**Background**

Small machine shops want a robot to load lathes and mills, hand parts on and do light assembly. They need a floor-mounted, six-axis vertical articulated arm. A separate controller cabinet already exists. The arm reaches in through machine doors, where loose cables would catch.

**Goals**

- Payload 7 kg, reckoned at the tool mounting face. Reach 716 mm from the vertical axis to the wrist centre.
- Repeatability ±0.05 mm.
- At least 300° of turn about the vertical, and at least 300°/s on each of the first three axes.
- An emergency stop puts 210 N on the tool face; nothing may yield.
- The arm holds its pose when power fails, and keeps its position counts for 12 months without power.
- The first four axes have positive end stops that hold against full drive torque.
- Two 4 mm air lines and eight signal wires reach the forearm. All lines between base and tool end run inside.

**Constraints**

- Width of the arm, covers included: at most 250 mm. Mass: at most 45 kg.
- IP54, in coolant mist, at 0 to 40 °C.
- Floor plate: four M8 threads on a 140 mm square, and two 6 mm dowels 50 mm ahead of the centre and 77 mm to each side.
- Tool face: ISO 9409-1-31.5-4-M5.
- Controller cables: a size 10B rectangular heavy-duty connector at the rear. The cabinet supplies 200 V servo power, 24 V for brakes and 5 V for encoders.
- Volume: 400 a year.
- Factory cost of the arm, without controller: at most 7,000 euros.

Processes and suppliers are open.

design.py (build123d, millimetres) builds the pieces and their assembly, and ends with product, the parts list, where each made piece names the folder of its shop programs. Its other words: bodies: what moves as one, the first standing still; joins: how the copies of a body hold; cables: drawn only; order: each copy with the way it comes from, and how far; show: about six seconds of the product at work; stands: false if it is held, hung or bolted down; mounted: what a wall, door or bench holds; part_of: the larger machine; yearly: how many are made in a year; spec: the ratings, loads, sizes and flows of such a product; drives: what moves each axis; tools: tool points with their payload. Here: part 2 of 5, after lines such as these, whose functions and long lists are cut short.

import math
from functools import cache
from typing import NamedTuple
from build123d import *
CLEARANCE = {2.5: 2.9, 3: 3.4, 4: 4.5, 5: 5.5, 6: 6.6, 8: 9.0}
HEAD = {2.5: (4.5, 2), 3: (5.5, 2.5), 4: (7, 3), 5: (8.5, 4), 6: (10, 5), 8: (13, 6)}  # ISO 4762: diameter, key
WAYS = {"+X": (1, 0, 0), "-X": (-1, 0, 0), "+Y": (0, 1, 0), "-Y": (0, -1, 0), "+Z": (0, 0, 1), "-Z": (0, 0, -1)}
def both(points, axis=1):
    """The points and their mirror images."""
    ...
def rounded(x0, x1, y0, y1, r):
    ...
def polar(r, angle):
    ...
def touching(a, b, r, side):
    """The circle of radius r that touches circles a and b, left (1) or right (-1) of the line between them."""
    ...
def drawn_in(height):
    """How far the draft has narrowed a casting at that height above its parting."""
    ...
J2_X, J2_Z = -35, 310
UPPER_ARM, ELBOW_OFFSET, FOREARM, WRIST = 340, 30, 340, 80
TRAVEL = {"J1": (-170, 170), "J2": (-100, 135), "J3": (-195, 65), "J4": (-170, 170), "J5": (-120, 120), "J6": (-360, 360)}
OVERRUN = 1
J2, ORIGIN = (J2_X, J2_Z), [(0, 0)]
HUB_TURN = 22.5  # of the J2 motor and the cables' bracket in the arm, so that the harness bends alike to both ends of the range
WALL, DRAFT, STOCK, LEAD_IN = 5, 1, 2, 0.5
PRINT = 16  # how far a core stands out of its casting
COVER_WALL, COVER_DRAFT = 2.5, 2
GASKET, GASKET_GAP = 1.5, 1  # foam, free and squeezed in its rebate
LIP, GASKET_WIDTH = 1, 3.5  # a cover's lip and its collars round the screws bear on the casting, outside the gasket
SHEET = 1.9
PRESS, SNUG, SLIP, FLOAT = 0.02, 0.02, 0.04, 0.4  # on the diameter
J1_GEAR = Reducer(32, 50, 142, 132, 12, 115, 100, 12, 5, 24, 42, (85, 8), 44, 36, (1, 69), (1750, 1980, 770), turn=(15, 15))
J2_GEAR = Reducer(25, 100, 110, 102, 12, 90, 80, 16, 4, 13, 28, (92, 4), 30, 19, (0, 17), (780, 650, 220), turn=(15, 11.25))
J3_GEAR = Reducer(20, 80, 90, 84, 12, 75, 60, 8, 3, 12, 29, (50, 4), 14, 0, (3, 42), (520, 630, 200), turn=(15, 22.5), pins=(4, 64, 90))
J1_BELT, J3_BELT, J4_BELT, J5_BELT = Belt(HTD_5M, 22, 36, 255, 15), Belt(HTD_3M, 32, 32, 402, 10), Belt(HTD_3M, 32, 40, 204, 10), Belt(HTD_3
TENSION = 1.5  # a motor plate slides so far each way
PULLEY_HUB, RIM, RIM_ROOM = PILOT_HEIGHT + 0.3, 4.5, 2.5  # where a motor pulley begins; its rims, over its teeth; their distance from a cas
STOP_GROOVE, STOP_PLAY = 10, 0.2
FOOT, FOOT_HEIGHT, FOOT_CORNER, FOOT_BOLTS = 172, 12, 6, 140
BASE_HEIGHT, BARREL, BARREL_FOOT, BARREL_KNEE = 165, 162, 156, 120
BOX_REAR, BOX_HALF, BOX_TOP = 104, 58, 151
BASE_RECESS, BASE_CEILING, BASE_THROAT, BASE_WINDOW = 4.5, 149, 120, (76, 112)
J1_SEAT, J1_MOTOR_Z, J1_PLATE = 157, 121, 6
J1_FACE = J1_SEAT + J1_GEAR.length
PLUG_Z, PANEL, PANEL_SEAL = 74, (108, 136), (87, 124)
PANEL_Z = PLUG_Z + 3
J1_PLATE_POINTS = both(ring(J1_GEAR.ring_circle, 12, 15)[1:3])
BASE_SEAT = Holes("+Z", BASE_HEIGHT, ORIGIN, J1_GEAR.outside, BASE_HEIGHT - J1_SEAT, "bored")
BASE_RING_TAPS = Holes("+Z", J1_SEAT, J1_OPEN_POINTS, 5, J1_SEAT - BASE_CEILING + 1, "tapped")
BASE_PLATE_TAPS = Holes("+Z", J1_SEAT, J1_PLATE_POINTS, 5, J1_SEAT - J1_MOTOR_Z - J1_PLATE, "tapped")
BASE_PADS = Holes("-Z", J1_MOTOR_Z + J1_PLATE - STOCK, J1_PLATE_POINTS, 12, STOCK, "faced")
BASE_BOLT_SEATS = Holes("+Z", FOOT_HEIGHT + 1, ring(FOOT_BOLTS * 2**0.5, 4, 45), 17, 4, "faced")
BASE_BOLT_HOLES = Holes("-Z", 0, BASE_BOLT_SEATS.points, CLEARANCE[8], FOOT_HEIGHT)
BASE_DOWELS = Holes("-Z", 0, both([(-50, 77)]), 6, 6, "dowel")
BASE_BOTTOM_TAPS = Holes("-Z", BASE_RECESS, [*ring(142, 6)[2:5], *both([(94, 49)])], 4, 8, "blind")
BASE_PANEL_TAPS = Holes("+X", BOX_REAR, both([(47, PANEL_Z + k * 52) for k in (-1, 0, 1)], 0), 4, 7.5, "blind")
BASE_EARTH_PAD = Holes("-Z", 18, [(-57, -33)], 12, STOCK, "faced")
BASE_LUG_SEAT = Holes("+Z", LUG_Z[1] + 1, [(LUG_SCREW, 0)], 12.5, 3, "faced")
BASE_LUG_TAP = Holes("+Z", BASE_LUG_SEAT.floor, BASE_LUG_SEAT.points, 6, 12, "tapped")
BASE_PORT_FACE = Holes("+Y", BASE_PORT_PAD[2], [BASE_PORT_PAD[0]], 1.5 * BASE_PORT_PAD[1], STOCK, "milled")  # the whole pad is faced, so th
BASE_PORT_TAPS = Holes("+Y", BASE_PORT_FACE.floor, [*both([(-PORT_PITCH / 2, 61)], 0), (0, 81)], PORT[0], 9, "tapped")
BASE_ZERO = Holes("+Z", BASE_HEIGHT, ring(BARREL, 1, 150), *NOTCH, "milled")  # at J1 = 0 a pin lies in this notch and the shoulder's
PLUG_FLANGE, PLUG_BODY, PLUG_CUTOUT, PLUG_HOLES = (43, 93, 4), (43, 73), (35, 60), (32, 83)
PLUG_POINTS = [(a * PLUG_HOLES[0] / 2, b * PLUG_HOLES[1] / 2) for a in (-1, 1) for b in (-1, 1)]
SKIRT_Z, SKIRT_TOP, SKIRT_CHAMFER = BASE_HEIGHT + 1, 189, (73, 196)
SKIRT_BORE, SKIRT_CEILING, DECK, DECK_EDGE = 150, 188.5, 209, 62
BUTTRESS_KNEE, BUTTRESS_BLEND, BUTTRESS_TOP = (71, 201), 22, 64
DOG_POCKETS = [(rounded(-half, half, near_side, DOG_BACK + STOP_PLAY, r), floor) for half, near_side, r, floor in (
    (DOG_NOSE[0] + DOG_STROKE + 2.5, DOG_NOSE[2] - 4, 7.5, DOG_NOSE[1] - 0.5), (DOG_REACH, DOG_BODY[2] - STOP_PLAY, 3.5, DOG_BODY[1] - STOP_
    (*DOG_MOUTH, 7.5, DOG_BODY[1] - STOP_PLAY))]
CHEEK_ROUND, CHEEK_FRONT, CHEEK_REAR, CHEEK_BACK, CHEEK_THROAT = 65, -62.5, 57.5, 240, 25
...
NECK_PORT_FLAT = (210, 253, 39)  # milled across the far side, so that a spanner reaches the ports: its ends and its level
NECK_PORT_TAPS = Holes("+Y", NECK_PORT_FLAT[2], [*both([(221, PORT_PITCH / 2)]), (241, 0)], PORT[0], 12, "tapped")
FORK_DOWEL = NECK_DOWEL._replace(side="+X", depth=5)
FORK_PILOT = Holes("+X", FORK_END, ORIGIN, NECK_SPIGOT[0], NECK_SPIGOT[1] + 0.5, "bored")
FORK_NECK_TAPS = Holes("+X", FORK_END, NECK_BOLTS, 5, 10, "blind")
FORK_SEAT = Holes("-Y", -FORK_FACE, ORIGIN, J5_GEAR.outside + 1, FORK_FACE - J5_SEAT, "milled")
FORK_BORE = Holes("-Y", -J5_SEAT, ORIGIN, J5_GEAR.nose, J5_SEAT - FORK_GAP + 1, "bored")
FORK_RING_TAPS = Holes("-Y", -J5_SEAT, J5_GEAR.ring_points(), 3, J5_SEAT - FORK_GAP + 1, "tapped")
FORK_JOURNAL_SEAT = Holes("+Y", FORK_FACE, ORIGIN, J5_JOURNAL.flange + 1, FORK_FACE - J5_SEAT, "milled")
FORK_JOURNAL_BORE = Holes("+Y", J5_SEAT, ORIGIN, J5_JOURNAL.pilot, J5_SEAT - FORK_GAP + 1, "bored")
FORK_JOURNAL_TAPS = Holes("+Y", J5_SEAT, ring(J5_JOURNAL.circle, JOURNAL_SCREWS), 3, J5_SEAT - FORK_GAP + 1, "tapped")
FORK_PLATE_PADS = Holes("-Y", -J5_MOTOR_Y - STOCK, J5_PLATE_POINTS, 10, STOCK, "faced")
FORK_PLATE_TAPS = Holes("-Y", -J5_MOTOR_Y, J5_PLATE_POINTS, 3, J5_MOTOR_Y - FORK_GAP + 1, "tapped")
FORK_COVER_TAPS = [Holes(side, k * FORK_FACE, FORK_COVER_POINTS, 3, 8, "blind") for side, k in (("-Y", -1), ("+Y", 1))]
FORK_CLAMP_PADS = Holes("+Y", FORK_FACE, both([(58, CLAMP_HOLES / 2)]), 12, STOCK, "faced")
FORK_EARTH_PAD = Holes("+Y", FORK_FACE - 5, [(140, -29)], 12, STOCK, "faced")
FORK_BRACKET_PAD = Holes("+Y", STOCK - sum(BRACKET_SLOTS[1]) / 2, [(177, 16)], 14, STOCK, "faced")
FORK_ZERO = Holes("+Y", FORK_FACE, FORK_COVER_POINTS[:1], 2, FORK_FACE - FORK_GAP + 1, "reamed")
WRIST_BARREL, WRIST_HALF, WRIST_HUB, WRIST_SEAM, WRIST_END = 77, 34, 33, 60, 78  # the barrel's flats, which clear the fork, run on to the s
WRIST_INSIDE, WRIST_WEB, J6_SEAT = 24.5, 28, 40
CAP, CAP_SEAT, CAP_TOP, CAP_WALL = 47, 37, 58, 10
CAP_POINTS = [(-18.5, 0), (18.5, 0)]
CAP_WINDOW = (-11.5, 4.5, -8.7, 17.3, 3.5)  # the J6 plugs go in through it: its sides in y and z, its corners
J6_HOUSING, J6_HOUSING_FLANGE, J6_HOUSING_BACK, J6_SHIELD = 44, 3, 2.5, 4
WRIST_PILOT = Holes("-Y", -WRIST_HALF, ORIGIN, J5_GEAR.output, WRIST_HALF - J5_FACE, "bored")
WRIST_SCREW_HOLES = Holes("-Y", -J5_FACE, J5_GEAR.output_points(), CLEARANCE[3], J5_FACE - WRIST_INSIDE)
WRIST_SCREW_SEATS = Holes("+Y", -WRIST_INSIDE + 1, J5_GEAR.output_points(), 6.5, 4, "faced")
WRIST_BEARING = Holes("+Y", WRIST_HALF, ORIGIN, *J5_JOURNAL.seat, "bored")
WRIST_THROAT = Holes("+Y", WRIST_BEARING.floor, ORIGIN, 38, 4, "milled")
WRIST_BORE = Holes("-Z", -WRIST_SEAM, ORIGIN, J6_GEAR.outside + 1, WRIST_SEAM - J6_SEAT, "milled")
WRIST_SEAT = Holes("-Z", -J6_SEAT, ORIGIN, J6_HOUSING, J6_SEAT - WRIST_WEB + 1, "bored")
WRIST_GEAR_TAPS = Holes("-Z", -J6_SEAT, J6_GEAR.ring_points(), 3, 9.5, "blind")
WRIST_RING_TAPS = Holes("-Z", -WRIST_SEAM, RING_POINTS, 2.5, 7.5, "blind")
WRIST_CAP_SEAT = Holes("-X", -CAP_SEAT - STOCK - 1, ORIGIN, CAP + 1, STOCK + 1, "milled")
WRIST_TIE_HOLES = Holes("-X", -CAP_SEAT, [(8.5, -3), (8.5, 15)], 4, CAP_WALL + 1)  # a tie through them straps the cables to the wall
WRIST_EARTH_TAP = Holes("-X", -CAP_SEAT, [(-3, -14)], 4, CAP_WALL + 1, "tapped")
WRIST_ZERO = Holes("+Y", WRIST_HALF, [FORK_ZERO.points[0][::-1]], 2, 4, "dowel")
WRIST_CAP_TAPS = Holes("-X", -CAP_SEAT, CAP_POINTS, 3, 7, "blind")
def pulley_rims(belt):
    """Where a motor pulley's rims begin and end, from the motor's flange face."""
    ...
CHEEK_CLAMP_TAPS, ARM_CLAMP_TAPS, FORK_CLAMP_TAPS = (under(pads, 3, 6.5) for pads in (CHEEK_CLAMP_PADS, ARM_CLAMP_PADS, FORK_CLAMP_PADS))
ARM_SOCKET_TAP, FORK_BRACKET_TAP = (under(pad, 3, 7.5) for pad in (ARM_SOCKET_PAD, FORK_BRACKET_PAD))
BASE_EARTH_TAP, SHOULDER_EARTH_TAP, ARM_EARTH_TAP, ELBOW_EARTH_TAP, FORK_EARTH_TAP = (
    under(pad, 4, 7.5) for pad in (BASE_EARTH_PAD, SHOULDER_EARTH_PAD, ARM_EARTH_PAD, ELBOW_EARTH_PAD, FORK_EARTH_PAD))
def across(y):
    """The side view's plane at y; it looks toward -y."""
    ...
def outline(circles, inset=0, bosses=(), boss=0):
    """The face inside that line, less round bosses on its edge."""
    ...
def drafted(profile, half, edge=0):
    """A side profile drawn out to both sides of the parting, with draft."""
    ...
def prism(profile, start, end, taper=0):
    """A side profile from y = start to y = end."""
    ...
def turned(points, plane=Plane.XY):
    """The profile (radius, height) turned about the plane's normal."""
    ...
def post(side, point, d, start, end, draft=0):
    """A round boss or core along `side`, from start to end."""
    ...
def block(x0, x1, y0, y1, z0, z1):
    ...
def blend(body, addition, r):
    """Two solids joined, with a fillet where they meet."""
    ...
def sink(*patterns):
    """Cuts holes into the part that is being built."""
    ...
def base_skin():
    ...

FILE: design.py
@cache
def base_room():
    """The inside, open at the top, the bottom and the rear"""
    low, high, top = BARREL_FOOT / 2 - WALL, BARREL / 2 - WALL, BASE_HEIGHT + PRINT
    seat = J1_GEAR.outside / 2 - STOCK
    with BuildPart() as room:
        add(turned([(0, -PRINT - 3), (low, -PRINT), (low, FOOT_HEIGHT), (high, BARREL_KNEE), (high, BASE_CEILING - 3), (high - 3, BASE_CEILING), (BASE_THROAT / 2, BASE_CEILING),
                    (BASE_THROAT / 2, J1_SEAT + STOCK), (seat, J1_SEAT + STOCK), (seat, top), (0, top + 3)]))
        add(drafted(outline(rounded(20, BOX_REAR - 6, -PRINT + 2, BOX_TOP - WALL, 4)), BOX_HALF - WALL, 3))
        add(drafted(outline(rounded(BOX_REAR - 12, BOX_REAR + PRINT, PANEL_Z - BASE_WINDOW[1] / 2, PANEL_Z + BASE_WINDOW[1] / 2, 5)), BASE_WINDOW[0] / 2, 4))
        relief = J1_BELT.size(J1_BELT.driver) + RIM + 2 * (TENSION + RIM_ROOM)  # over the motor's pulley
        add(post("+Z", (J1_BELT.centres, 0), relief, BASE_CEILING - 10, J1_MOTOR_Z + pulley_rims(J1_BELT)[1] + RIM_ROOM))
        for point in J1_PLATE_POINTS:  # pillars for the motor plate, tied to the wall
            outer = [v * (high + 3) / math.hypot(*point) for v in point]
            extrude(Plane.XY.offset(BASE_PADS.floor + 2) * outline([(*point, 6.5), (*outer, 6.5)]), BASE_CEILING - BASE_PADS.floor, mode=Mode.SUBTRACT)
            add(post("+Z", point, 10, BASE_PADS.at, BASE_PADS.floor + 3), mode=Mode.SUBTRACT)
        for point in BASE_BOTTOM_TAPS.points:  # bosses for the bottom plate
            outer = [v * (1 + 9 / math.hypot(*point)) for v in point]
            extrude(Plane.XY.offset(BASE_RECESS - STOCK) * outline([(*point, 5.5), (*outer, 7)]), 16, mode=Mode.SUBTRACT)
        for y, z in BASE_PANEL_TAPS.points:  # bosses that keep the connector plate's threads blind
            extrude(Plane.YZ.offset(BOX_REAR - 12) * outline([(y, z, 4.5), (math.copysign(BOX_HALF, y), z, 5)]), 8, mode=Mode.SUBTRACT)
        earth = BASE_EARTH_PAD.points[0]
        extrude(Plane.XY.offset(BASE_EARTH_PAD.at + STOCK + 1) * outline([(*earth, 5), (1.2 * earth[0], 1.2 * earth[1], 4)]), 11, mode=Mode.SUBTRACT)
        add(post("+Z", earth, 9.6, BASE_EARTH_PAD.at, BASE_EARTH_PAD.floor + 3), mode=Mode.SUBTRACT)
    return room.part


def bottom_outline(rear=BOX_REAR + 14):
    """The recess for the bottom plate, which runs out at the rear."""
    r, half = BARREL_FOOT / 2 + 0.5, BOX_HALF + 0.5
    x = math.sqrt((r + 6) ** 2 - (half + 6) ** 2)
    return [(0, 0, r), (x, -half - 6, -6), (rear - 10, 10 - half, 10), (rear - 10, half - 10, 10), (x, half + 6, -6)]


def panel_seal_outline(middle=0):
    """The rebate for the connector plate's gasket."""
    wide, high = PANEL_SEAL
    return rounded(-wide / 2, wide / 2, middle - high / 2, middle + high / 2, 7)


def make_base():
    with BuildPart() as part:
        add(base_skin())
        add(base_room(), mode=Mode.SUBTRACT)
        add(block(-2 * FOOT, BOX_REAR, -FOOT, FOOT, 0, BASE_HEIGHT), mode=Mode.INTERSECT)
        extrude(outline(bottom_outline()), BASE_RECESS, mode=Mode.SUBTRACT)
        extrude(Plane.YZ.offset(BOX_REAR - GASKET_GAP) * outline(panel_seal_outline(PANEL_Z)), GASKET_GAP, mode=Mode.SUBTRACT)
        sink(BASE_EARTH_PAD, BASE_EARTH_TAP, BASE_PORT_FACE, BASE_PORT_TAPS, BASE_ZERO)
        sink(BASE_SEAT, BASE_RING_TAPS, BASE_PADS, BASE_PLATE_TAPS, BASE_BOLT_SEATS, BASE_BOLT_HOLES, BASE_DOWELS, BASE_BOTTOM_TAPS, BASE_PANEL_TAPS, BASE_LUG_SEAT, BASE_LUG_TAP)
    return part.part


# ---------------------------------------------------------------- shoulder


def cheek_outline(bottom, corner):
    """The cheek in the side view, at the parting."""
    back = math.sqrt((CHEEK_BACK - CHEEK_ROUND) ** 2 - (CHEEK_BACK - CHEEK_REAR + J2_X) ** 2)
    throat = math.sqrt((CHEEK_ROUND + CHEEK_THROAT) ** 2 - (J2_X - CHEEK_FRONT + CHEEK_THROAT) ** 2)
    return [(CHEEK_FRONT + corner, bottom + corner, corner), (CHEEK_REAR - corner, bottom + corner, corner), (CHEEK_REAR - CHEEK_BACK, J2_Z - back, CHEEK_BACK),
            (*J2, CHEEK_ROUND), (CHEEK_FRONT - CHEEK_THROAT, J2_Z - throat, -CHEEK_THROAT)]


def shoulder_cover_outline():
    inset = drawn_in(CHEEK_FACE)
    return [(x, z, r - inset) for x, z, r in cheek_outline(PLINTH_TOP + 0.5 - inset, 9)]


@cache
def shoulder_skin():
    """The skirt with both cheeks; the far cheek is cut from it as a casting of its own."""
    low, top, r = SKIRT_Z - STOCK, CHANNEL_RIM + STOCK + 1, BARREL / 2
    with BuildPart() as buttress:
        with BuildSketch(Plane.XZ) as flare:
            Polygon((0, SKIRT_TOP), (r - 0.5, SKIRT_TOP), (r - 0.5, SKIRT_TOP + 2.5), BUTTRESS_KNEE, (BUTTRESS_TOP, top), (0, top), align=None)
            fillet(flare.vertices().sort_by_distance(Vector(BUTTRESS_KNEE))[0], BUTTRESS_BLEND)
        revolve(axis=Axis.Z)
        split(bisect_by=Plane.YZ.offset(CHANNEL[1]))
    with BuildPart() as skin:
        skirt = turned([(0, low - 2), (r, low), (r, SKIRT_TOP), SKIRT_CHAMFER, (DECK_EDGE, DECK - 0.5), (0, DECK - 0.5)])
        add(blend(drafted(outline(cheek_outline(low - 3, 6)), CHEEK_FACE + STOCK), skirt, 3))
        add(drafted(outline(rounded(CHEEK_FRONT + 0.3, CHEEK_REAR - 0.3, low - 2.5, PLINTH_TOP + 3, 5.5)), PLINTH_HALF, 3.5))
        add(drafted(outline(rounded(40, CHEEK_REAR + 1.5, SKIRT_TOP, top, 3)), CHEEK_IN - 3, 1.5))
        add(buttress.part)
    return skin.part


@cache
def shoulder_gap():
    """What the arm's hub and the far cheek take, and the cable way under the lid."""
    rim, seat, top = CHANNEL_RIM + STOCK, CHEEK_IN + STOCK, J2_Z + CHEEK_ROUND + PRINT
    front, rear = J2_X - CHEEK_ROUND - PRINT, CHEEK_REAR + 2 * PRINT
    with BuildPart() as gap:
        add(drafted(outline(rounded(front, rear, DECK, top, 8)), CHEEK_FACE + PRINT))
        split(bisect_by=across(-CHEEK_IN), keep=Keep.BOTTOM)
        add(prism(outline(rounded(front + 4, rear - 4, PLINTH_TOP + STOCK, DECK + 20, 4)), seat, CHEEK_FACE + PRINT, DRAFT))
        walls = [[(CHANNEL[0] - 13, DECK - 5, 0), (CHANNEL[0], DECK - 5, 0), (CHANNEL[0] - 1, rim - 1, 1), (CHANNEL[0] - 6, rim - 2, 2), (CHANNEL[0] - 8, 225, 4)],
                 [(CHANNEL[1], DECK - 5, 0), (BUTTRESS_KNEE[0] + 1, DECK - 5, 0), (BUTTRESS_KNEE[0] + 1, rim, 0), (CHANNEL[1], rim, 0)]]
        for wall in walls:
            add(prism(outline(wall), -CHEEK_FACE, seat), mode=Mode.SUBTRACT)
        for y in (28, -CHEEK_IN - 1):
            add(block(40.5, CHANNEL[1] + 1, y, y + seat - 28, DECK - 5, rim), mode=Mode.SUBTRACT)
        for start, end in ((-CHEEK_IN - 1, CHANNEL_LEDGE - CHEEK_IN), (CHEEK_IN - CHANNEL_LEDGE, seat)):  # ledges close the lid's seat at both sides
            add(block(CHANNEL[0] - 3, CHANNEL[1], start, end, CHANNEL_RIM - CHANNEL_LEDGE, rim), mode=Mode.SUBTRACT)
        (x, z), slope = RAMP_AT, math.tan(math.radians(RAMP_SLOPE))
        ramp = [(x + (DECK - 1 - z) / slope, DECK - 1, 0), (CHANNEL[0] - 6, DECK - 1, 0), (CHANNEL[0] - 6, z + (CHANNEL[0] - 6 - x) * slope, 0)]
        add(prism(outline(ramp), -CHEEK_FACE, seat), mode=Mode.SUBTRACT)
        add(post("+Z", SHOULDER_EARTH_PAD.points[0], 10, DECK - 2, SHOULDER_EARTH_PAD.at, 2), mode=Mode.SUBTRACT)
        add(post("-Y", J2, HUB_BOSS + 5, 0, -J2_FACE - 2))
    return gap.part


@cache
def shoulder_rooms():
    """The skirt's inside, the J2 seat and the battery pocket"""
    bore, pilot = SKIRT_BORE / 2, J1_GEAR.output / 2
    with BuildPart() as skirt:
        add(turned([(0, SKIRT_Z - PRINT - 3), (bore, SKIRT_Z - PRINT), (bore, SKIRT_CEILING - 3), (bore - 3, SKIRT_CEILING), (pilot + 8, SKIRT_CEILING), (pilot + 7, SHOULDER_PILOT.at),
                    (pilot - STOCK, SHOULDER_PILOT.at), (pilot - STOCK, J1_FACE - STOCK), (14, J1_FACE - STOCK), (14, DECK + 1), (0, DECK + 1)]))
    with BuildPart() as seat:
        add(post("-Y", J2, J2_GEAR.outside - 2 * STOCK, -J2_SEAT - STOCK, -CHEEK_FACE - PRINT, DRAFT))
        add(post("-Y", J2, SHOULDER_THROAT.d - 2 * STOCK, -CHEEK_IN, -J2_SEAT - STOCK))
    pocket = [(-48, 206, 8), (43, 206, 8), (38, 264, 8), (31, 283, 6), (*J2, -61), (-50, 236, 6)]
    with BuildPart() as battery:
        add(prism(outline(pocket, 0, SHOULDER_COVER_POINTS[1:], 10), -CHEEK_FLOOR, -CHEEK_FACE - PRINT))
        for point in SHOULDER_BOARD_PADS.points:
            add(post("-Y", point, 9, -CHEEK_FLOOR, SHOULDER_BOARD_PADS.at, 3), mode=Mode.SUBTRACT)
    return skirt.part, seat.part, battery.part


def make_shoulder():
    with BuildPart() as part:
        add(shoulder_skin())
        add([shoulder_gap(), *shoulder_rooms()], mode=Mode.SUBTRACT)
        split(bisect_by=Plane.XY.offset(SKIRT_Z))
        add(block(-120, 120, -120, -CHEEK_FACE, PLINTH_TOP, 400), mode=Mode.SUBTRACT)  # the cover's seat
        add(block(-120, 120, CHEEK_IN, 120, PLINTH_TOP, 400), mode=Mode.SUBTRACT)  # the far cheek's seat
        add(block(CHANNEL[0] - 15, 120, -CHEEK_IN + 1, 120, CHANNEL_RIM, CHANNEL_RIM + 5), mode=Mode.SUBTRACT)  # the lid's seat
        sink(SHOULDER_PILOT, SHOULDER_TUBE_BORE, SHOULDER_TUBE_SEAT, SHOULDER_SCREW_SEATS, SHOULDER_SCREW_HOLES, SHOULDER_LID_TAPS, SHOULDER_STUD_TAPS)
        sink(SHOULDER_SEAT, SHOULDER_THROAT, SHOULDER_RING_TAPS, SHOULDER_COVER_TAPS, SHOULDER_BOARD_PADS, SHOULDER_BOARD_TAPS, SHOULDER_LEAD_HOLE)
        sink(SHOULDER_CHEEK_TAPS, SHOULDER_DOWELS, SHOULDER_BUMPER_SEAT, SHOULDER_EARTH_PAD, SHOULDER_EARTH_TAP)
        sink(SHOULDER_ZERO, SHOULDER_BUMPER_TAPS)
        for pocket, floor in DOG_POCKETS:
            extrude(Plane.XY.offset(floor) * outline(pocket), PLINTH_TOP - floor + 1, mode=Mode.SUBTRACT)
        with Locations(RAMP):
            sink(RAMP_TAP)
    return part.part


@cache
def cheek_casting():
    """The cable side's cheek is a tray that bolts on, so that the J2 motor can go in"""
    start = CHEEK_IN - STOCK
    edge = cheek_outline(PLINTH_TOP + 0.5 - drawn_in(start), 9)
    (x, z), wide, high = CHEEK_WINDOW
    with BuildPart() as part:
        add(prism(outline(edge, drawn_in(start)), start, CHEEK_FACE + STOCK, DRAFT))
        with BuildPart(mode=Mode.SUBTRACT):
            add(prism(outline(edge, drawn_in(CHEEK_FACE) + 4.5), CHEEK_FACE + STOCK, CHEEK_FLOOR + STOCK, 1.5))
            for point in SHOULDER_COVER_POINTS:
                add(post("+Y", point, 10.6, CHEEK_FLOOR, CHEEK_FACE + STOCK, 1.5), mode=Mode.SUBTRACT)
        add(prism(outline(rounded(x - wide / 2, x + wide / 2, z - high / 2, z + high / 2, 6)), CHEEK_FLOOR + STOCK, start, 2), mode=Mode.SUBTRACT)
        add(post("-Y", J2, CHEEK_BORE.d - 2 * STOCK, CHEEK_FLOOR + STOCK, start, 2), mode=Mode.SUBTRACT)
        for point in CHEEK_CLAMP_PADS.points:
            add(post("+Y", point, 11, CHEEK_FLOOR, CHEEK_CLAMP_PADS.at, 3))
    return part.part


def make_shoulder_cheek():
    with BuildPart() as part:
        add(cheek_casting())
        add(block(-120, 120, CHEEK_IN, CHEEK_FACE, 0, 400), mode=Mode.INTERSECT)
        sink(CHEEK_SEAT, CHEEK_BORE, CHEEK_JOURNAL_TAPS, CHEEK_BOLT_SEATS, CHEEK_BOLT_HOLES, CHEEK_DOWEL_HOLES, CHEEK_COVER_TAPS, CHEEK_CLAMP_PADS, CHEEK_CLAMP_TAPS)
        sink(CHEEK_JACKS, CHEEK_ZERO)
    return part.part


# ---------------------------------------------------------------- upper arm


def arm_outline():
    hub, tip = (0, 0, HUB_ROUND), (*J3, ARM_TIP_ROUND)
    return [hub, touching(hub, tip, -ARM_WAIST, -1), tip, touching(hub, tip, -ARM_WAIST, 1)]


def arm_cover_outline(inset=0):
    """The fork's outline: the arm's own, closed by a round below the J3 motor."""
    _, rear, tip, front = arm_outline()
    end = (0, ARM_COVER_END, math.dist((0, ARM_COVER_END), rear[:2]) - ARM_WAIST)
    return [(x, z, r - inset) for x, z, r in (end, rear, tip, front)]


def arm_shank(inset, edge):
    """The hub and the waisted shank, which flares toward the fork."""
    (start, radius), half = ARM_FLARE, ARM_HALF - inset
    flare = lambda z: half + radius - math.sqrt(radius**2 - (z - start) ** 2)
    with BuildPart() as shank:
        add(drafted(outline(arm_outline(), inset + 0.4), ARM_FACE))
        with BuildSketch(Plane.YZ):
            with BuildLine():
                Polyline((0, -2 * HUB_ROUND), (half, -2 * HUB_ROUND), (half, start))
                ThreePointArc((half, start), (flare(start + 50), start + 50), (flare(ARM_COVER_END), ARM_COVER_END))
                Line((flare(ARM_COVER_END), ARM_COVER_END), (0, ARM_COVER_END))
                mirror(about=Plane.YZ)
            make_face()
        extrude(amount=2 * HUB_ROUND, both=True, mode=Mode.INTERSECT)
        fillet([e for e in shank.edges() if min(abs(e.position_at(t).Y) for t in (0, 0.5, 1)) > half - 0.1 and e.center().Z < ARM_COVER_END - 1 and abs(e.position_at(0.4).X) > 15
                and not (e.geom_type == GeomType.LINE)], edge)
    return shank.part


@cache
def arm_skin():
    with BuildPart() as skin:
        add(blend(arm_shank(0, ARM_EDGE), drafted(outline(arm_cover_outline()), ARM_FACE + STOCK), 4))
        add(post("-Y", (0, 0), HUB_BOSS, -ARM_HALF + 1, -J2_FACE - J2_SPIGOT[1] - STOCK, 2))
        add(post("+Y", (0, 0), 2 * HUB_ROUND - 10, ARM_HALF - 3, ARM_HALF + STOCK, 5))
    return skin.part


@cache
def arm_gap():
    """Between the cheeks."""
    half, top = ARM_TIP_ROUND + PRINT, UPPER_ARM + ARM_TIP_ROUND + PRINT
    crotch = [(half - 6, ARM_CROTCH - 34, 6), (half - 8, top - 8, 8), (8 - half, top - 8, 8), (6 - half, ARM_CROTCH - 34, 6), (-18, ARM_CROTCH - 22, -22), (18, ARM_CROTCH - 22, -22)]
    return drafted(outline(crotch), ARM_GAP, 3)

@cache
def arm_room():
    """The inside: hub, shank, the J3 motor's room and both cheeks"""
    inset = drawn_in(ARM_FACE) + 4.5
    with BuildPart() as room:
        add(arm_shank(WALL, 3))
        add(block(-99, 99, -99, 99, -99, 42), mode=Mode.SUBTRACT)
        add(block(-99, 99, -99, 99, ARM_COVER_END - 15, 400), mode=Mode.SUBTRACT)
        add(block(-99, 99, ARM_FLOOR - 4, 99, -99, 400), mode=Mode.SUBTRACT)
        add(block(-99, 99, -99, -ARM_GAP, -99, 400), mode=Mode.SUBTRACT)
        add(block(-99, 99, ARM_BEARING.floor - 3, 99, 0, ARM_BEARING_BOSS), mode=Mode.SUBTRACT)
        add(post("+Y", (0, 0), HUB_BORE, ARM_MOTOR_SEAT.at, ARM_HALF))
        add(post("+Y", (0, 0), HUB_BORE, ARM_HALF, ARM_HALF + PRINT, 3))
        pad = block(HUB_PAD[0], HUB_BORE / 2 + 2, HUB_PAD[1], HUB_PAD[2] + STOCK, -HUB_BRACKET[2] / 2 - 1, HUB_BRACKET[2] / 2 + 1)
        add([Rot(0, turn - HUB_TURN, 0) * pad for turn in (0, 180)], mode=Mode.SUBTRACT)
        add(post("-Y", (0, 0), ARM_HUB_BORE.d - 3, ARM_MOTOR_SEAT.at, -J2_FACE - PRINT, DRAFT))
        add(prism(outline(rounded(-J3_MOTOR_ROOM, J3_MOTOR_ROOM, J3_MOTOR_Z - J3_MOTOR_ROOM - 1, J3_MOTOR_Z + J3_MOTOR_ROOM + 1, 10)), -ARM_FLOOR - 1, ARM_FLOOR + 1))
        add(prism(outline(rounded(-20, 20, ARM_COVER_END - 29, J3_MOTOR_Z, 6)), -ARM_GAP, ARM_FACE))
        for way, side, pads, seat in ((-1, "-Y", ARM_PLATE_TAPS.points, ARM_THROAT), (1, "+Y", ARM_CLAMP_PADS.points + ARM_EARTH_PAD.points + ARM_SOCKET_PAD.points, ARM_JOURNAL_BORE)):
            with BuildPart(mode=Mode.PRIVATE) as tray:
                add(prism(outline(arm_cover_outline(), inset, ARM_COVER_POINTS, 9.5), way * ARM_FLOOR, way * (ARM_FACE + PRINT)))
                add(post(side, J3, 2 * ARM_TIP_ROUND, way * ARM_GAP, way * (J3_SEAT + STOCK)), mode=Mode.SUBTRACT)
                for point in pads:
                    add(post(side, point, 10, way * ARM_GAP, (-J3_MOTOR_Y - STOCK, ARM_CLAMP_PADS.at)[way > 0]), mode=Mode.SUBTRACT)
            add(tray.part)
            add(post(side, J3, seat.d - 2 * STOCK, way * (ARM_GAP - 1), way * (J3_SEAT + STOCK + 1)))
        add(post("-Y", J3, 2 * ARM_TIP_ROUND, -ARM_GAP, -ARM_FACE - STOCK) - post("-Y", J3, J3_GEAR.outside - 2 * STOCK, -J3_SEAT - STOCK, -ARM_FACE - PRINT)
            - post("-Y", J3, ARM_THROAT.d - 2 * STOCK, 0, -ARM_FACE), mode=Mode.SUBTRACT)
    return room.part


def make_upper_arm():
    with BuildPart() as part:
        add(arm_skin())
        add([arm_gap(), arm_room()], mode=Mode.SUBTRACT)
        add(block(-99, 99, -ARM_FACE, ARM_FACE, -99, 450), mode=Mode.INTERSECT)
        add(post("+Y", (0, 0), 2 * HUB_ROUND, ARM_HALF, ARM_FACE), mode=Mode.SUBTRACT)
        add(post("-Y", (0, 0), 2 * HUB_ROUND, -J2_FACE, -ARM_FACE), mode=Mode.SUBTRACT)
        r = (J2_SPIGOT[0] - SLIP) / 2
        add(turned([(0, 0), (r, 0), (r, J2_SPIGOT[1] - LEAD_IN), (r - LEAD_IN, J2_SPIGOT[1]), (0, J2_SPIGOT[1])], across(-J2_FACE)))
        add(prism(outline(J3_MOTOR_WAY), -ARM_FACE, -ARM_FLOOR), mode=Mode.SUBTRACT)
        sink(ARM_PLATE_PADS, ARM_PLATE_TAPS, *ARM_COVER_TAPS, ARM_CLAMP_PADS, ARM_CLAMP_TAPS)
        sink(ARM_HUB_BORE, ARM_MOTOR_SEAT, ARM_MOTOR_PILOT, ARM_MOTOR_TAPS, ARM_SCREW_SEATS, ARM_SCREW_HOLES, ARM_BEARING)
        sink(ARM_SEAT, ARM_THROAT, ARM_RING_TAPS, ARM_JOURNAL_SEAT, ARM_JOURNAL_BORE, ARM_JOURNAL_TAPS)
        sink(ARM_EARTH_PAD, ARM_EARTH_TAP, ARM_SOCKET_PAD, ARM_SOCKET_TAP, ARM_HUB_PADS, ARM_HUB_TAPS, ARM_STOP_TAPS, ARM_J2_ZERO, ARM_J3_ZERO)
        add([prism(outline(J3_STOP_SEAT), J3_SEAT, ARM_FACE), prism(outline(J3_STOP_WINDOW), ARM_GAP - 1, J3_SEAT)], mode=Mode.SUBTRACT)
    return part.part


# ---------------------------------------------------------------- elbow


def elbow_body(inset=0):
    """The housing with its rear cover, run on past the nose."""
    half, r = ELBOW_HALF - inset, ELBOW_EDGE + 1.5
    side = [(NOSE - 40, NOSE_BOTTOM + 26 + r, r), (ELBOW_CHIN, ELBOW_BOTTOM + 20, 20), (ELBOW_TAIL - r, ELBOW_BOTTOM + r, r),
            (ELBOW_REAR - ELBOW_ROUND, ELBOW_TOP - ELBOW_ROUND, ELBOW_ROUND), (NOSE - 40, NOSE_TOP - 1 - r, r)]
    wide, high = ELBOW_CHAMFER
    shift = inset * math.hypot(wide, high) / high
    with BuildPart() as body:
        add(drafted(outline(side, inset), half, ELBOW_EDGE - inset))
        with BuildSketch(Plane.YZ):
            slope = wide / high
            Polygon(*[(k * (ELBOW_HALF - wide - shift + (z - ELBOW_BOTTOM) * slope), z) for k, z in ((-1, -70), (1, -70), (1, 100), (-1, 100))], align=None)
        extrude(amount=150, both=True, mode=Mode.INTERSECT)
    return body.part


@cache
def elbow_skin():
    with BuildPart() as skin:
        add(elbow_body())
        add(drafted(outline(rounded(NOSE - STOCK - 1, ELBOW_SEAM + STOCK + 1, -99, 99, 2)), 60), mode=Mode.INTERSECT)
        add(drafted(outline([(0, -1, ELBOW_BOSS), (0, 1, ELBOW_BOSS)]), ELBOW_HALF + STOCK))
        r = ELBOW_EYE_SEAT.d / 2 - 0.5  # stock for the eye bolt's seat
        add(turned([(0, -1), (r, -1), (r, STOCK - 0.4), (0, STOCK + 0.1)], Plane(ELBOW_EYE_SEAT.floors()[0])))
    return skin.part


@cache
def elbow_room():
    """The inside, open at the nose, the rear and both sides"""
    drive_side, cable_side = ELBOW_INSIDE
    with BuildPart() as room:
        add(elbow_body(4.5))
        (half, corner), tube = CHIN_POCKET, ELBOW_NOSE_BORE.d / 2 + WALL
        z = ELBOW_OFFSET - math.sqrt((tube + corner) ** 2 - (half - corner) ** 2)
        chin = [(corner - half, ELBOW_BOTTOM, corner), (half - corner, ELBOW_BOTTOM, corner), (half - corner, z, corner), (*J4, -tube), (corner - half, z, corner)]
        pocket = extrude(Plane.YZ.offset(NOSE + WALL) * outline(chin), BULKHEAD[1] - NOSE, mode=Mode.PRIVATE)
        add(block(BULKHEAD[1], ELBOW_SEAM - 1, -99, 99, -99, 99) + pocket, mode=Mode.INTERSECT)
        add(prism(outline([(0, -1, 41), (0, 1, 41)]), drive_side, -60), mode=Mode.SUBTRACT)
        add(post("+Y", (0, 0), 2 * ELBOW_BOSS + 1, cable_side - 3, 60), mode=Mode.SUBTRACT)  # behind the stop's groove
        extrude(room.faces().sort_by(Axis.X)[-1], STOCK + 2)
        for y, z in ELBOW_COVER_POINTS:
            extrude(Plane.YZ.offset(ELBOW_SEAM - 14) * outline([(y, z, 4.5), (y * 1.25, z + 3 * math.copysign(1, z), 5)]), 14 + 2 * PRINT, mode=Mode.SUBTRACT)
        for x, y in ELBOW_TOP_TAPS.points:
            extrude(Plane.XY.offset(ELBOW_TOP_TAPS.floor - 4) * outline([(x, y, 4.5), (x, y * 1.25, 5)]), 20, mode=Mode.SUBTRACT)
        for point in J4_PLATE_POINTS:
            add(post("+X", point, 9, BULKHEAD[1] - 1, ELBOW_PADS.at), mode=Mode.SUBTRACT)
        (y, z), (x, _) = ELBOW_EARTH_PAD.points[0], ELBOW_EYE.points[0]
        extrude(Plane.YZ.offset(BULKHEAD[1] - 1) * outline([(y, z, 5), (1.25 * y, z, 3)]), ELBOW_EARTH_PAD.floor - 1 - BULKHEAD[1] + 1, mode=Mode.SUBTRACT)
        add(post("+X", (y, z), 9, BULKHEAD[1] - 1, ELBOW_EARTH_PAD.at), mode=Mode.SUBTRACT)
        add(post("+Z", (x, 0), EYE_BOSS[0], EYE_BOSS[1], ELBOW_TOP), mode=Mode.SUBTRACT)
        relief = J4_BELT.size(J4_BELT.driver) + RIM + 2 * (TENSION + RIM_ROOM)  # for the motor's pulley
        add(post("-X", (0, J4_MOTOR_Z), relief, BULKHEAD[1] + 1, J4_MOTOR_X - pulley_rims(J4_BELT)[1] - RIM_ROOM))
        add(post("-X", J4, ELBOW_J4_THROAT.d - 2 * STOCK, BULKHEAD[1] + 1, NOSE))
        r, depth = ELBOW_NOSE_BORE.d / 2 - STOCK, ELBOW_NOSE_BORE.floor - NOSE + PRINT
        add(turned([(0, STOCK), (r, STOCK), (r, depth), (0, depth + 2)], Plane((ELBOW_NOSE_BORE.floor, *J4), z_dir=(-1, 0, 0))))
        add(post("+Y", (0, 0), ELBOW_THROAT.d - 2, cable_side - 4, ELBOW_HALF + PRINT, DRAFT))
        add(post("-Y", (0, 0), 40, drive_side + 1, -J3_FACE - STOCK))
        add(post("-Y", (0, 0), ELBOW_PILOT.d - 2 * STOCK, -J3_FACE - STOCK, -ELBOW_HALF - PRINT, DRAFT))
        with BuildPart():
            add(drafted(outline(rounded(ELBOW_SEAM - PRINT, ELBOW_SEAM + PRINT, ELBOW_BOTTOM - 3, ELBOW_TOP + 3, 3)), ELBOW_HALF + 3))
            split(bisect_by=Plane.YZ.offset(ELBOW_SEAM + STOCK))
    return room.part


def stop_groove(j):
    """The middle line of the groove for the J3 finger or the J4 dog: radius, first and last angle"""
    if j == "J4":
        reach = J4_DOG_FOOT[0] + J4_BUFFER.angle
        return J4_BUFFER.radius, 90 - reach, 90 + reach
    reach = OVERRUN + J3_FINGER[1] + J3_BUFFER.angle
    return J3_BUFFER.radius, J3_STOP_ANGLE - TRAVEL[j][1] - reach, J3_STOP_ANGLE - TRAVEL[j][0] + reach


def make_elbow_housing():
    with BuildPart() as part:
        add(elbow_skin())
        add(elbow_room(), mode=Mode.SUBTRACT)
        add(block(NOSE, ELBOW_SEAM, -ELBOW_HALF, ELBOW_HALF, -99, 99), mode=Mode.INTERSECT)
        sink(ELBOW_PILOT, ELBOW_PINS, ELBOW_SCREW_HOLES, ELBOW_SCREW_SEATS, ELBOW_BEARING, ELBOW_THROAT, ELBOW_NOSE_BORE, ELBOW_J4_PILOT, ELBOW_J4_THROAT)
        sink(ELBOW_J4_HOLES, ELBOW_J4_SEATS, ELBOW_PADS, ELBOW_PLATE_TAPS, ELBOW_COVER_TAPS, ELBOW_TOP_SEATS, ELBOW_TOP_TAPS)
        sink(ELBOW_EYE_SEAT, ELBOW_EYE, ELBOW_EARTH_PAD, ELBOW_EARTH_TAP, ELBOW_J3_ZERO, ELBOW_J4_ZERO)
        for j, mouth, deep in (("J3", across(ELBOW_HALF), J3_GROOVE_DEPTH), ("J4", Plane((ELBOW_NOSE_BORE.floor, *J4), WAYS["+Y"], WAYS["+X"]), J4_GROOVE_FLOOR - ELBOW_NOSE_BORE.floor)):
            r, first, last = stop_groove(j)
            with BuildSketch(mouth):
                SlotArc(Edge.make_circle(r, start_angle=first, end_angle=last), STOP_GROOVE)
            extrude(amount=deep, mode=Mode.SUBTRACT)
    return part.part


# ---------------------------------------------------------------- forearm


def neck_section(x):
    """Across the neck at x: the fork's corners melt into the tube, and each rib sinks into it in a hollow curve."""
    (wide, high), (face, foot), (start, end), steps = (v / 2 for v in NECK_ROOT), (v / 2 for v in NECK_RIB), NECK_BLEND, 16
    root, tube = (NECK / 2 + drawn_in(NECK_END - at) for at in (FORK_END, x))
    fade, fade_at_root = (math.cos(math.pi / 2 * min(1, (at - start) / (end - start))) ** 6 for at in (x, FORK_END))
    sweep = (max(0, NECK_RUN_OUT - x) / (NECK_RUN_OUT - FORK_END)) ** 2

    def between(on_tube, on_fork, share):
        return Vector(x, *[(a + share * (b - a)) * tube / root for a, b in zip(polar(root, on_tube), on_fork)])

    def boxy(angle):
        return polar(sum(abs(v / half) ** NECK_SQUARE for v, half in zip(polar(1, angle), (wide, high))) ** (-1 / NECK_SQUARE), angle)

    first, square = math.degrees(math.asin(foot / root)), math.degrees(math.atan2(foot, wide))
    back = [between(first + (180 - 2 * first) * k / steps, boxy(square + (180 - 2 * square) * k / steps), fade / fade_at_root) for k in range(steps + 1)]
    crown, brow = between(0, (NECK_CROWN[0], 0), sweep), between(math.degrees(math.asin(face / root)), (NECK_CROWN[1], face), sweep)
    half = [Edge.make_three_point_arc((x, brow.Y, -brow.Z), crown, brow), Edge.make_line(brow, back[0]),
            Edge.make_spline(back, parameters=list(range(steps + 1))), Edge.make_line(back[-1], (x, -brow.Y, brow.Z))]
    return Face(Wire([*half, *[edge.rotate(Axis.X, 180) for edge in half]]))


@cache
def neck_skin():
    """One loft from the fork to J4, with a broad rib on each side that carries on the slope of the fork's covers; it is drawn from the sand along x."""
    start, end = FORK_END - NECK_SPIGOT[1] - STOCK, NECK_END + STOCK
    sections = [neck_section(start + (end - start) * k / (NECK_SECTIONS - 1)) for k in range(NECK_SECTIONS)]
    with BuildPart() as skin:
        loft(sections)
    return skin.part


@cache
def neck_room():
    """The inside, open at both ends"""
    inside, bore, web = NECK_SPIGOT[0] / 2 - 3, NECK_PILOT.d / 2 - STOCK, NECK_END - 12
    start = FORK_END - NECK_SPIGOT[1] - STOCK
    return turned([(0, start - PRINT), (inside - 1.5, start - PRINT), (inside, start), (inside, web - 4), (inside - 4, web), (bore, web), (bore, NECK_END + STOCK), (bore - 2, NECK_END + PRINT), (0, NECK_END + PRINT)], Plane.YZ)


def make_forearm_neck():
    r = (NECK_SPIGOT[0] - SLIP) / 2
    with BuildPart() as part:
        add(neck_skin())
        add(neck_room(), mode=Mode.SUBTRACT)
        tip = FORK_END - NECK_SPIGOT[1]
        add(turned([(0, tip), (r - LEAD_IN, tip), (r, tip + LEAD_IN), (r, FORK_END), (99, FORK_END), (99, NECK_END), (0, NECK_END)], Plane.YZ), mode=Mode.INTERSECT)
        add(block(*NECK_PORT_FLAT, 99, -99, 99), mode=Mode.SUBTRACT)
        sink(NECK_PILOT, NECK_RING_TAPS, NECK_BOLT_SEATS, NECK_BOLT_HOLES, NECK_DOWEL, NECK_ZERO, NECK_PORT_TAPS)
    return part.part


def fork_outline(end, inset=0):
    r = FORK_CORNER + 3
    return [(x, z, radius - inset) for x, z, radius in ((0, 0, FORK_ROUND), (end - r, r - FORK_ROOT, r), (end - r, FORK_ROOT - r, r))]


def fork_cover_outline():
    return fork_outline(FORK_END, drawn_in(FORK_FACE))


@cache
def fork_skin():
    with BuildPart() as skin:
        add(drafted(outline(fork_outline(FORK_END + 15)), FORK_FACE + STOCK))
        add(drafted(outline(rounded(-99, FORK_END + STOCK + 1, -99, 99, 2)), 60), mode=Mode.INTERSECT)
    return skin.part


@cache
def fork_gap():
    reach = FORK_ROUND + PRINT
    return drafted(outline(rounded(-reach, FORK_CROTCH, -reach - 3, reach + 3, 8)), FORK_GAP, 3)


@cache
def fork_room():
    """The inside: the J5 motor's room and both cheeks"""
    edge, inset = fork_outline(FORK_END - 4), drawn_in(FORK_FACE) + 4
    with BuildPart() as room:
        add(prism(outline(rounded(FORK_CROTCH + WALL, FORK_END - 14, -FORK_ROUND + WALL - 1, FORK_ROUND - WALL + 1, 6), 0, FORK_COVER_POINTS[1:], 9), -FORK_GAP, FORK_FLOOR + 1))
        add(prism(outline(rounded(J5_MOTOR_X - 23, J5_MOTOR_X + 30, -21.5, 21.5, 5)), 0, -FORK_FACE))
        for way, side, pads, seat in ((-1, "-Y", J5_PLATE_POINTS, FORK_BORE), (1, "+Y", FORK_CLAMP_PADS.points, FORK_JOURNAL_BORE)):
            with BuildPart(mode=Mode.PRIVATE) as tray:
                add(prism(outline(edge, inset, FORK_COVER_POINTS, 8.5), way * FORK_FLOOR, way * (FORK_FACE + PRINT)))
                add(post(side, (0, 0), 2 * FORK_ROUND, way * FORK_GAP, way * (J5_SEAT + STOCK)), mode=Mode.SUBTRACT)
                for point in pads:
                    add(post(side, point, 9, way * FORK_GAP, (-J5_MOTOR_Y - STOCK, FORK_CLAMP_PADS.at)[way > 0]), mode=Mode.SUBTRACT)
                for y, z in NECK_BOLTS:
                    if y * way > 0:
                        add(post("+X", (y, z), 12, FORK_END - 15, FORK_END), mode=Mode.SUBTRACT)
            add(tray.part)
            add(post(side, (0, 0), seat.d - 2 * STOCK, way * (FORK_GAP - 1), way * (J5_SEAT + STOCK + 1)))
        r = NECK_SPIGOT[0] / 2 - 4
        add(turned([(0, FORK_END - 20), (r, FORK_END - 20), (r, FORK_END + PRINT), (0, FORK_END + PRINT + 2)], Plane.YZ))
        add(post("+Y", FORK_BRACKET_PAD.points[0], 11.5, -FORK_GAP - 1, FORK_BRACKET_PAD.at, 2), mode=Mode.SUBTRACT)
        x, z = FORK_EARTH_PAD.points[0]
        add(prism(outline([(x, z, 5), (x, -FORK_ROUND, 4)]), FORK_EARTH_PAD.floor - 11, FORK_EARTH_PAD.floor - 1), mode=Mode.SUBTRACT)
        add(post("+Y", (x, z), 9.6, FORK_EARTH_PAD.floor - 2, FORK_EARTH_PAD.at), mode=Mode.SUBTRACT)
    return room.part


def make_forearm_fork():
    with BuildPart() as part:
        add(fork_skin())
        add([fork_gap(), fork_room()], mode=Mode.SUBTRACT)
        add(block(-99, FORK_END, -FORK_FACE, FORK_FACE, -99, 99), mode=Mode.INTERSECT)
        sink(FORK_PILOT, FORK_NECK_TAPS, FORK_SEAT, FORK_BORE, FORK_RING_TAPS, FORK_JOURNAL_SEAT, FORK_JOURNAL_BORE, FORK_JOURNAL_TAPS)
        sink(FORK_PLATE_PADS, FORK_PLATE_TAPS, *FORK_COVER_TAPS, FORK_CLAMP_PADS, FORK_CLAMP_TAPS)
        sink(FORK_DOWEL, FORK_EARTH_PAD, FORK_EARTH_TAP, FORK_BRACKET_PAD, FORK_BRACKET_TAP, FORK_ZERO)
    return part.part


# ---------------------------------------------------------------- wrist


def bullet(r, end):
    """A barrel toward -z with a ball at its back."""
    with BuildPart() as part:
        with BuildSketch(Plane.XZ):
            with BuildLine():
                Polyline((0, r), (0, -end), (r, -end), (r, 0))
                RadiusArc((r, 0), (0, r), -r)
            make_face()
        revolve(axis=Axis.Z)
    return part.part


@cache
def wrist_skin():
    r, flat = WRIST_BARREL / 2, WRIST_HALF + STOCK
    with BuildPart() as skin:
        add(bullet(r, WRIST_SEAM + PRINT))
        add(drafted(outline([(0, -0.5, WRIST_HUB), (0, 0.5, WRIST_HUB)]), flat))
        add(post("-X", (0, 0), CAP, 0, -CAP_SEAT - PRINT))
        add(drafted(outline(rounded(-CAP_SEAT - STOCK - 0.5, 99, -WRIST_SEAM - STOCK - 0.5, 99, 2)), flat), mode=Mode.INTERSECT)
    return skin.part


@cache
def wrist_room():
    """The inside, open at the flange end and the cable side"""
    with BuildPart() as room:
        add(bullet(WRIST_BARREL / 2 - WALL, WRIST_WEB))
        add(block(CAP_WALL - CAP_SEAT, 99, -WRIST_INSIDE, WRIST_INSIDE, -99, 99), mode=Mode.INTERSECT)
        small, large, end = J6_HOUSING / 2 - STOCK, WRIST_BORE.d / 2 - STOCK, -WRIST_SEAM - PRINT
        add(turned([(0, -20), (small, -20), (small, -J6_SEAT - STOCK), (large, -J6_SEAT - STOCK), (large, end), (0, end)]))
        add(drafted(outline(rounded(-99, 99, end + 2, 99, 2)), 60), mode=Mode.INTERSECT)
        add(post("+Y", (0, 0), WRIST_THROAT.d - 3, WRIST_INSIDE - 1, WRIST_HALF + PRINT, DRAFT))
    return room.part


def make_wrist_body():
    with BuildPart() as part:
        add(wrist_skin())
        add(wrist_room(), mode=Mode.SUBTRACT)
        add(block(-99, 99, -WRIST_HALF, WRIST_HALF, -WRIST_SEAM, 99), mode=Mode.INTERSECT)
        sink(WRIST_PILOT, WRIST_SCREW_HOLES, WRIST_SCREW_SEATS, WRIST_BEARING, WRIST_THROAT, WRIST_BORE, WRIST_SEAT, WRIST_GEAR_TAPS, WRIST_RING_TAPS, WRIST_CAP_SEAT, WRIST_CAP_TAPS)
        sink(WRIST_TIE_HOLES, WRIST_EARTH_TAP, WRIST_ZERO)
        extrude(Plane.YZ.offset(-CAP_SEAT) * outline(rounded(*CAP_WINDOW)), CAP_WALL + 1, mode=Mode.SUBTRACT)
    return part.part


# ---------------------------------------------------------------- covers: the rim lies on z = 0


def cap(circles, height, edge, inset=0):
    """A moulded cap's outside, or with an inset the room in it."""
    with BuildPart() as part:
        extrude(outline(circles, inset), height - inset, taper=COVER_DRAFT)
        fillet(part.edges().group_by(Axis.Z)[-1], edge - inset)
    return part.part

def shoulder_cap(circles, height, edge, inset=0):
    """The same with a soft step: it stands out further over J2."""
    (low, high), (start, end) = SHOULDER_COVER, SHOULDER_STEP
    low, high = low - inset, high - inset
    with BuildPart() as part:
        extrude(outline(circles, inset), high + 1, taper=COVER_DRAFT)
        with BuildSketch(Plane.YZ):
            with BuildLine():
                Polyline((end + inset, high), (400, high), (400, -1), (150, -1), (150, low), (start + inset, low))
                first = TangentArc((start + inset, low), ((start + end) / 2 + inset, (low + high) / 2), tangent=(1, 0))
                TangentArc(first @ 1, (end + inset, high), tangent=first % 1)
            make_face()
        extrude(amount=150, both=True, mode=Mode.INTERSECT)
        fillet([e for e in part.edges() if e.bounding_box().min.Z > 1 and not (e.bounding_box().size.Y < 0.01 and start - 1 < e.center().Y < end + 4)], edge - inset)
    return part.part


def fork_cap(circles, height, edge, inset=0):
    """A cap whose rear end slopes down toward the neck."""
    long, deep = FORK_BEVEL
    slope = Plane((FORK_END - long, 0, height), z_dir=(deep, 0, long)).offset(-inset)
    with BuildPart() as part:
        extrude(outline(circles, inset), height - inset, taper=COVER_DRAFT)
        split(bisect_by=slope, keep=Keep.BOTTOM)
        fillet([e for e in part.edges() if e.bounding_box().min.Z > 1 and e.bounding_box().max.Z > height - inset - 0.1], edge - inset)
    return part.part


def round_screw(circles, point, r):
    """A circle round a screw; near the edge it runs out through that as a slot."""
    edge = outline(circles).outer_wire().closest_points(Vector(point))[0]
    if (edge - Vector(point)).length > r + COVER_WALL + 0.5:
        return outline([(*point, r)])
    beyond = edge + (edge - Vector(point)).normalized() * 2
    return outline([(*point, r), (beyond.X, beyond.Y, r)])


def rebate(circles, points, screw, play=0):
    """What lies inside a cover's lip and passes inside the collar round each screw."""
    with BuildSketch() as sketch:
        add(outline(circles, LIP + play))
        for point in points:
            add(round_screw(circles, point, CLEARANCE[screw] / 2 + LIP + play), mode=Mode.SUBTRACT)
    return sketch.face()


def cover_solids(shape, circles, height, edge, points, seats, screw):
    """A cover's outside with its screw recesses, which are open to the edge, and the room under it with its screw tubes and rebate."""
    recess = HEAD[screw][0] + 0.8
    with BuildPart() as outer:
        add(shape(circles, height, edge))
        for point, seat in zip(points, seats):
            extrude(Plane.XY.offset(seat) * round_screw(circles, point, recess / 2), 12, taper=-1.5, mode=Mode.SUBTRACT)
    with BuildPart() as inner:
        add(shape(circles, height, edge, COVER_WALL))
        for point, seat in zip(points, seats):
            boss, hole = recess / 2 + 1.5, CLEARANCE[screw] / 2
            add(turned([(0, 0), (boss, 0), (boss + 0.015 * height, height), (0, height)], Plane((*point, 0))), mode=Mode.SUBTRACT)
            add(turned([(0, 0), (hole + 0.012 * seat, 0), (hole, seat), (0, seat)], Plane((*point, 0))))
        extrude(rebate(circles, points, screw), GASKET_GAP)
    return outer.part, inner.part


SHOULDER_COVER_SEATS = [SHOULDER_COVER[1] - 6, *[SHOULDER_COVER[0] - 4] * 4]
ARM_COVER_SEAT, FORK_COVER_SEAT = ARM_COVER - 6, FORK_COVER - 5.5


@cache
def shoulder_cover_solids():
    return cover_solids(shoulder_cap, shoulder_cover_outline(), SHOULDER_COVER[1], 4.5, SHOULDER_COVER_POINTS, SHOULDER_COVER_SEATS, 4)


@cache
def arm_cover_solids():
    return cover_solids(cap, arm_cover_outline(drawn_in(ARM_FACE)), ARM_COVER, 5, ARM_COVER_POINTS, [ARM_COVER_SEAT] * 6, 4)


@cache
def fork_cover_solids():
    return cover_solids(fork_cap, fork_cover_outline(), FORK_COVER, 5, FORK_COVER_POINTS, [FORK_COVER_SEAT] * 5, 3)


ELBOW_COVER_SEATS = [10 if z > 0 else 19 for _, z in ELBOW_COVER_POINTS]


def elbow_rim():
    """The seam between the elbow and its cover."""
    (wide, high), r = ELBOW_CHAMFER, 5.5
    top = ELBOW_TOP - ELBOW_ROUND + math.sqrt(ELBOW_ROUND**2 - (ELBOW_SEAM - ELBOW_REAR + ELBOW_ROUND) ** 2)
    corners = [(ELBOW_HALF - wide - 2.7, ELBOW_BOTTOM + 1 + r, r), (ELBOW_HALF - 0.1 - r, ELBOW_BOTTOM + high + 3, r), (ELBOW_HALF - 10.1, top - 11.4, 10)]
    return corners + [(-y, z, r) for y, z, r in corners[::-1]]


def creases(solid, least=25):
    """The edges above the rim at which two faces meet at an angle."""
    def angle(edge):
        first, second = (face.normal_at(edge @ 0.5) for face in solid.faces() if edge in face.edges())
        return first.get_angle(second)

    return [edge for edge in solid.edges() if edge.bounding_box().max.Z > 1 and angle(edge) > least]


@cache
def elbow_cover_solids():
    """The rear of the elbow's skin, laid with its rim on z = 0."""
    laid, solids = Plane.YZ.offset(ELBOW_SEAM).location.inverse(), []
    for inset in (0, COVER_WALL):
        with BuildPart() as part:
            add(laid * elbow_body(inset))
            split(bisect_by=Plane.XY)
            half, (wide, high) = ELBOW_HALF - inset - 0.05, ELBOW_CHAMFER
            low, shift = ELBOW_BOTTOM + inset + 0.9, inset * 0.36
            with BuildSketch():
                Polygon((wide - half - shift, low), (half - wide + shift, low), (half, low + high - shift), (half, 99), (-half, 99), (-half, low + high - shift), align=None)
            extrude(amount=40, taper=1.5, mode=Mode.INTERSECT)
            if inset:
                fillet(creases(part.part), COVER_WALL / 2)
            for point, seat in zip(ELBOW_COVER_POINTS, ELBOW_COVER_SEATS):
                place = Plane((*point, 0))
                if inset:
                    add(turned([(0, 0), (4.8, 0), (5.3, 32), (0, 32)], place), mode=Mode.SUBTRACT)
                    add(turned([(0, 0), (1.7 + 0.012 * seat, 0), (1.7, seat), (0, seat)], place))
                else:
                    add(turned([(0, seat), (3.15, seat), (3.7, seat + 30), (0, seat + 30)], place), mode=Mode.SUBTRACT)
            if inset:
                extrude(rebate(elbow_rim(), ELBOW_COVER_POINTS, 3), GASKET_GAP)
        solids.append(part.part)
    return solids


CAP_SCREW_SEAT, CAP_OUTLINE, CAP_SCREWS = CAP_TOP - CAP_SEAT - 7, [(0, 0, CAP / 2)], [(z, y) for y, z in CAP_POINTS]


@cache
def wrist_cap_solids():
    return cover_solids(cap, CAP_OUTLINE, CAP_TOP - CAP_SEAT, 5, CAP_SCREWS, [CAP_SCREW_SEAT] * 2, 3)


def moulding(outer, inner):
    with BuildPart() as part:
        add(outer)
        add(inner, mode=Mode.SUBTRACT)
    return part.part


def make_shoulder_cover():
    return moulding(*shoulder_cover_solids())


def make_cheek_cover():
    with BuildPart() as part:
        add(make_shoulder_cover())
        mirror(about=Plane.YZ, mode=Mode.REPLACE)
    return part.part


def make_arm_cover():
    return moulding(*arm_cover_solids())


def make_fork_cover():
    return moulding(*fork_cover_solids())


def make_elbow_cover():
    return moulding(*elbow_cover_solids())


def make_wrist_cap():
    return moulding(*wrist_cap_solids())


# ---------------------------------------------------------------- flat pieces


def plate(face, thickness, holes=(), windows=()):
    """holes: (points, diameter)."""
    with BuildPart() as part:
        with BuildSketch():
            add(face)
            for window in windows:
                add(window, mode=Mode.SUBTRACT)
            for points, d in holes:
                with Locations(*points):
                    Circle(d / 2, mode=Mode.SUBTRACT)
        extrude(amount=thickness)
    return part.part


def gasket(circles, points, screw, *more):
    """A foam band in a cover's rebate; it passes inside each screw."""
    window = outline(circles, LIP + GASKET_WIDTH, points, CLEARANCE[screw] + 2 * (LIP + GASKET_WIDTH))
    return plate(rebate(circles, points, screw, 0.1), GASKET, windows=[window, *more])


def make_shoulder_gasket():
    return gasket(shoulder_cover_outline(), SHOULDER_COVER_POINTS, 4)


def make_arm_gasket():
    return gasket(arm_cover_outline(drawn_in(ARM_FACE)), ARM_COVER_POINTS, 4)


def make_fork_gasket():
    return gasket(fork_cover_outline(), FORK_COVER_POINTS, 3, outline([(0, 0, FORK_SEAT.d / 2)]))


def make_elbow_gasket():
    return gasket(elbow_rim(), ELBOW_COVER_POINTS, 3)


def make_cap_gasket():
    return gasket(CAP_OUTLINE, CAP_SCREWS, 3)


PANEL_POINTS = [(y, z - PLUG_Z) for y, z in BASE_PANEL_TAPS.points]
PANEL_MIDDLE = PANEL_Z - PLUG_Z
PANEL_OUTLINE = rounded(-PANEL[0] / 2, PANEL[0] / 2, PANEL_MIDDLE - PANEL[1] / 2, PANEL_MIDDLE + PANEL[1] / 2, 5)
CLINCH = {3: (4.2, 6.3, 1.5), 4: (5.4, 7.9, 2)}  # a nut's shank, body and height


def make_connector_plate():
    cutout = outline(rounded(-PLUG_CUTOUT[0] / 2, PLUG_CUTOUT[0] / 2, -PLUG_CUTOUT[1] / 2, PLUG_CUTOUT[1] / 2, 2))  # size 10B
    return plate(outline(PANEL_OUTLINE), SHEET, [(PANEL_POINTS, CLEARANCE[4]), (PLUG_POINTS, CLINCH[4][0])], [cutout])


def make_connector_gasket():
    edge = panel_seal_outline(PANEL_MIDDLE)
    return plate(outline(edge, 0.2), GASKET, windows=[outline(edge, 5)])


def make_bottom_plate():
    return plate(outline(bottom_outline(BOX_REAR), 1), SHEET, [(BASE_BOTTOM_TAPS.points, CLEARANCE[4])])


def bowed(front, near_side, far_side, corner, hollow=12):
    """A rectangle on the shoulder's top, whose rear edge bows out with the buttress."""
    first, second, third, fourth = rounded(front, CHEEK_REAR, near_side, far_side, corner)
    x = CHEEK_REAR + hollow
    y = math.sqrt((BUTTRESS_TOP + hollow) ** 2 - x**2)
    return [first, second, (x, -y, -hollow), (0, 0, BUTTRESS_TOP), (x, y, -hollow), third, fourth]


LID_OUTLINE = bowed(CHANNEL[0] - 8, 1.5 - CHEEK_IN, CHEEK_IN - 0.5, 2)


def lid_slots():
    """Open to the front, for the studs."""
    r = LID_STUD[1][0] / 2 + 0.15
    return [outline([(x, y, r), (x - 10, y, r)]) for x, y in SHOULDER_STUD_TAPS.points]


def make_shoulder_lid():
    return plate(outline(LID_OUTLINE), SHEET, [(LID_POINTS + REAR_BUMPER_POINTS, CLEARANCE[3])], lid_slots())


def make_lid_gasket():
    return plate(outline(LID_OUTLINE), GASKET, [(LID_POINTS + REAR_BUMPER_POINTS, LID_SPACER[1])], lid_slots())


def make_clamp_strap():
    return plate(outline(rounded(-CLAMP_FOOT / 2, CLAMP_FOOT / 2, -CLAMP_WIDTH / 2, CLAMP_WIDTH / 2, 2)), CLAMP_SHEET, [(CLAMP_POINTS, CLEARANCE[3])])


class Hat(NamedTuple):
    """A strip that is bent to a bridge with two feet; span and height are those of the room under it."""

    sheet: float
    span: float
    height: float
    foot: float
    width: float
    screws: list
    corner: float = 0
    nuts: tuple = ()


CLAMP_POINTS = both([(CLAMP_HOLES / 2, 0)], 0)
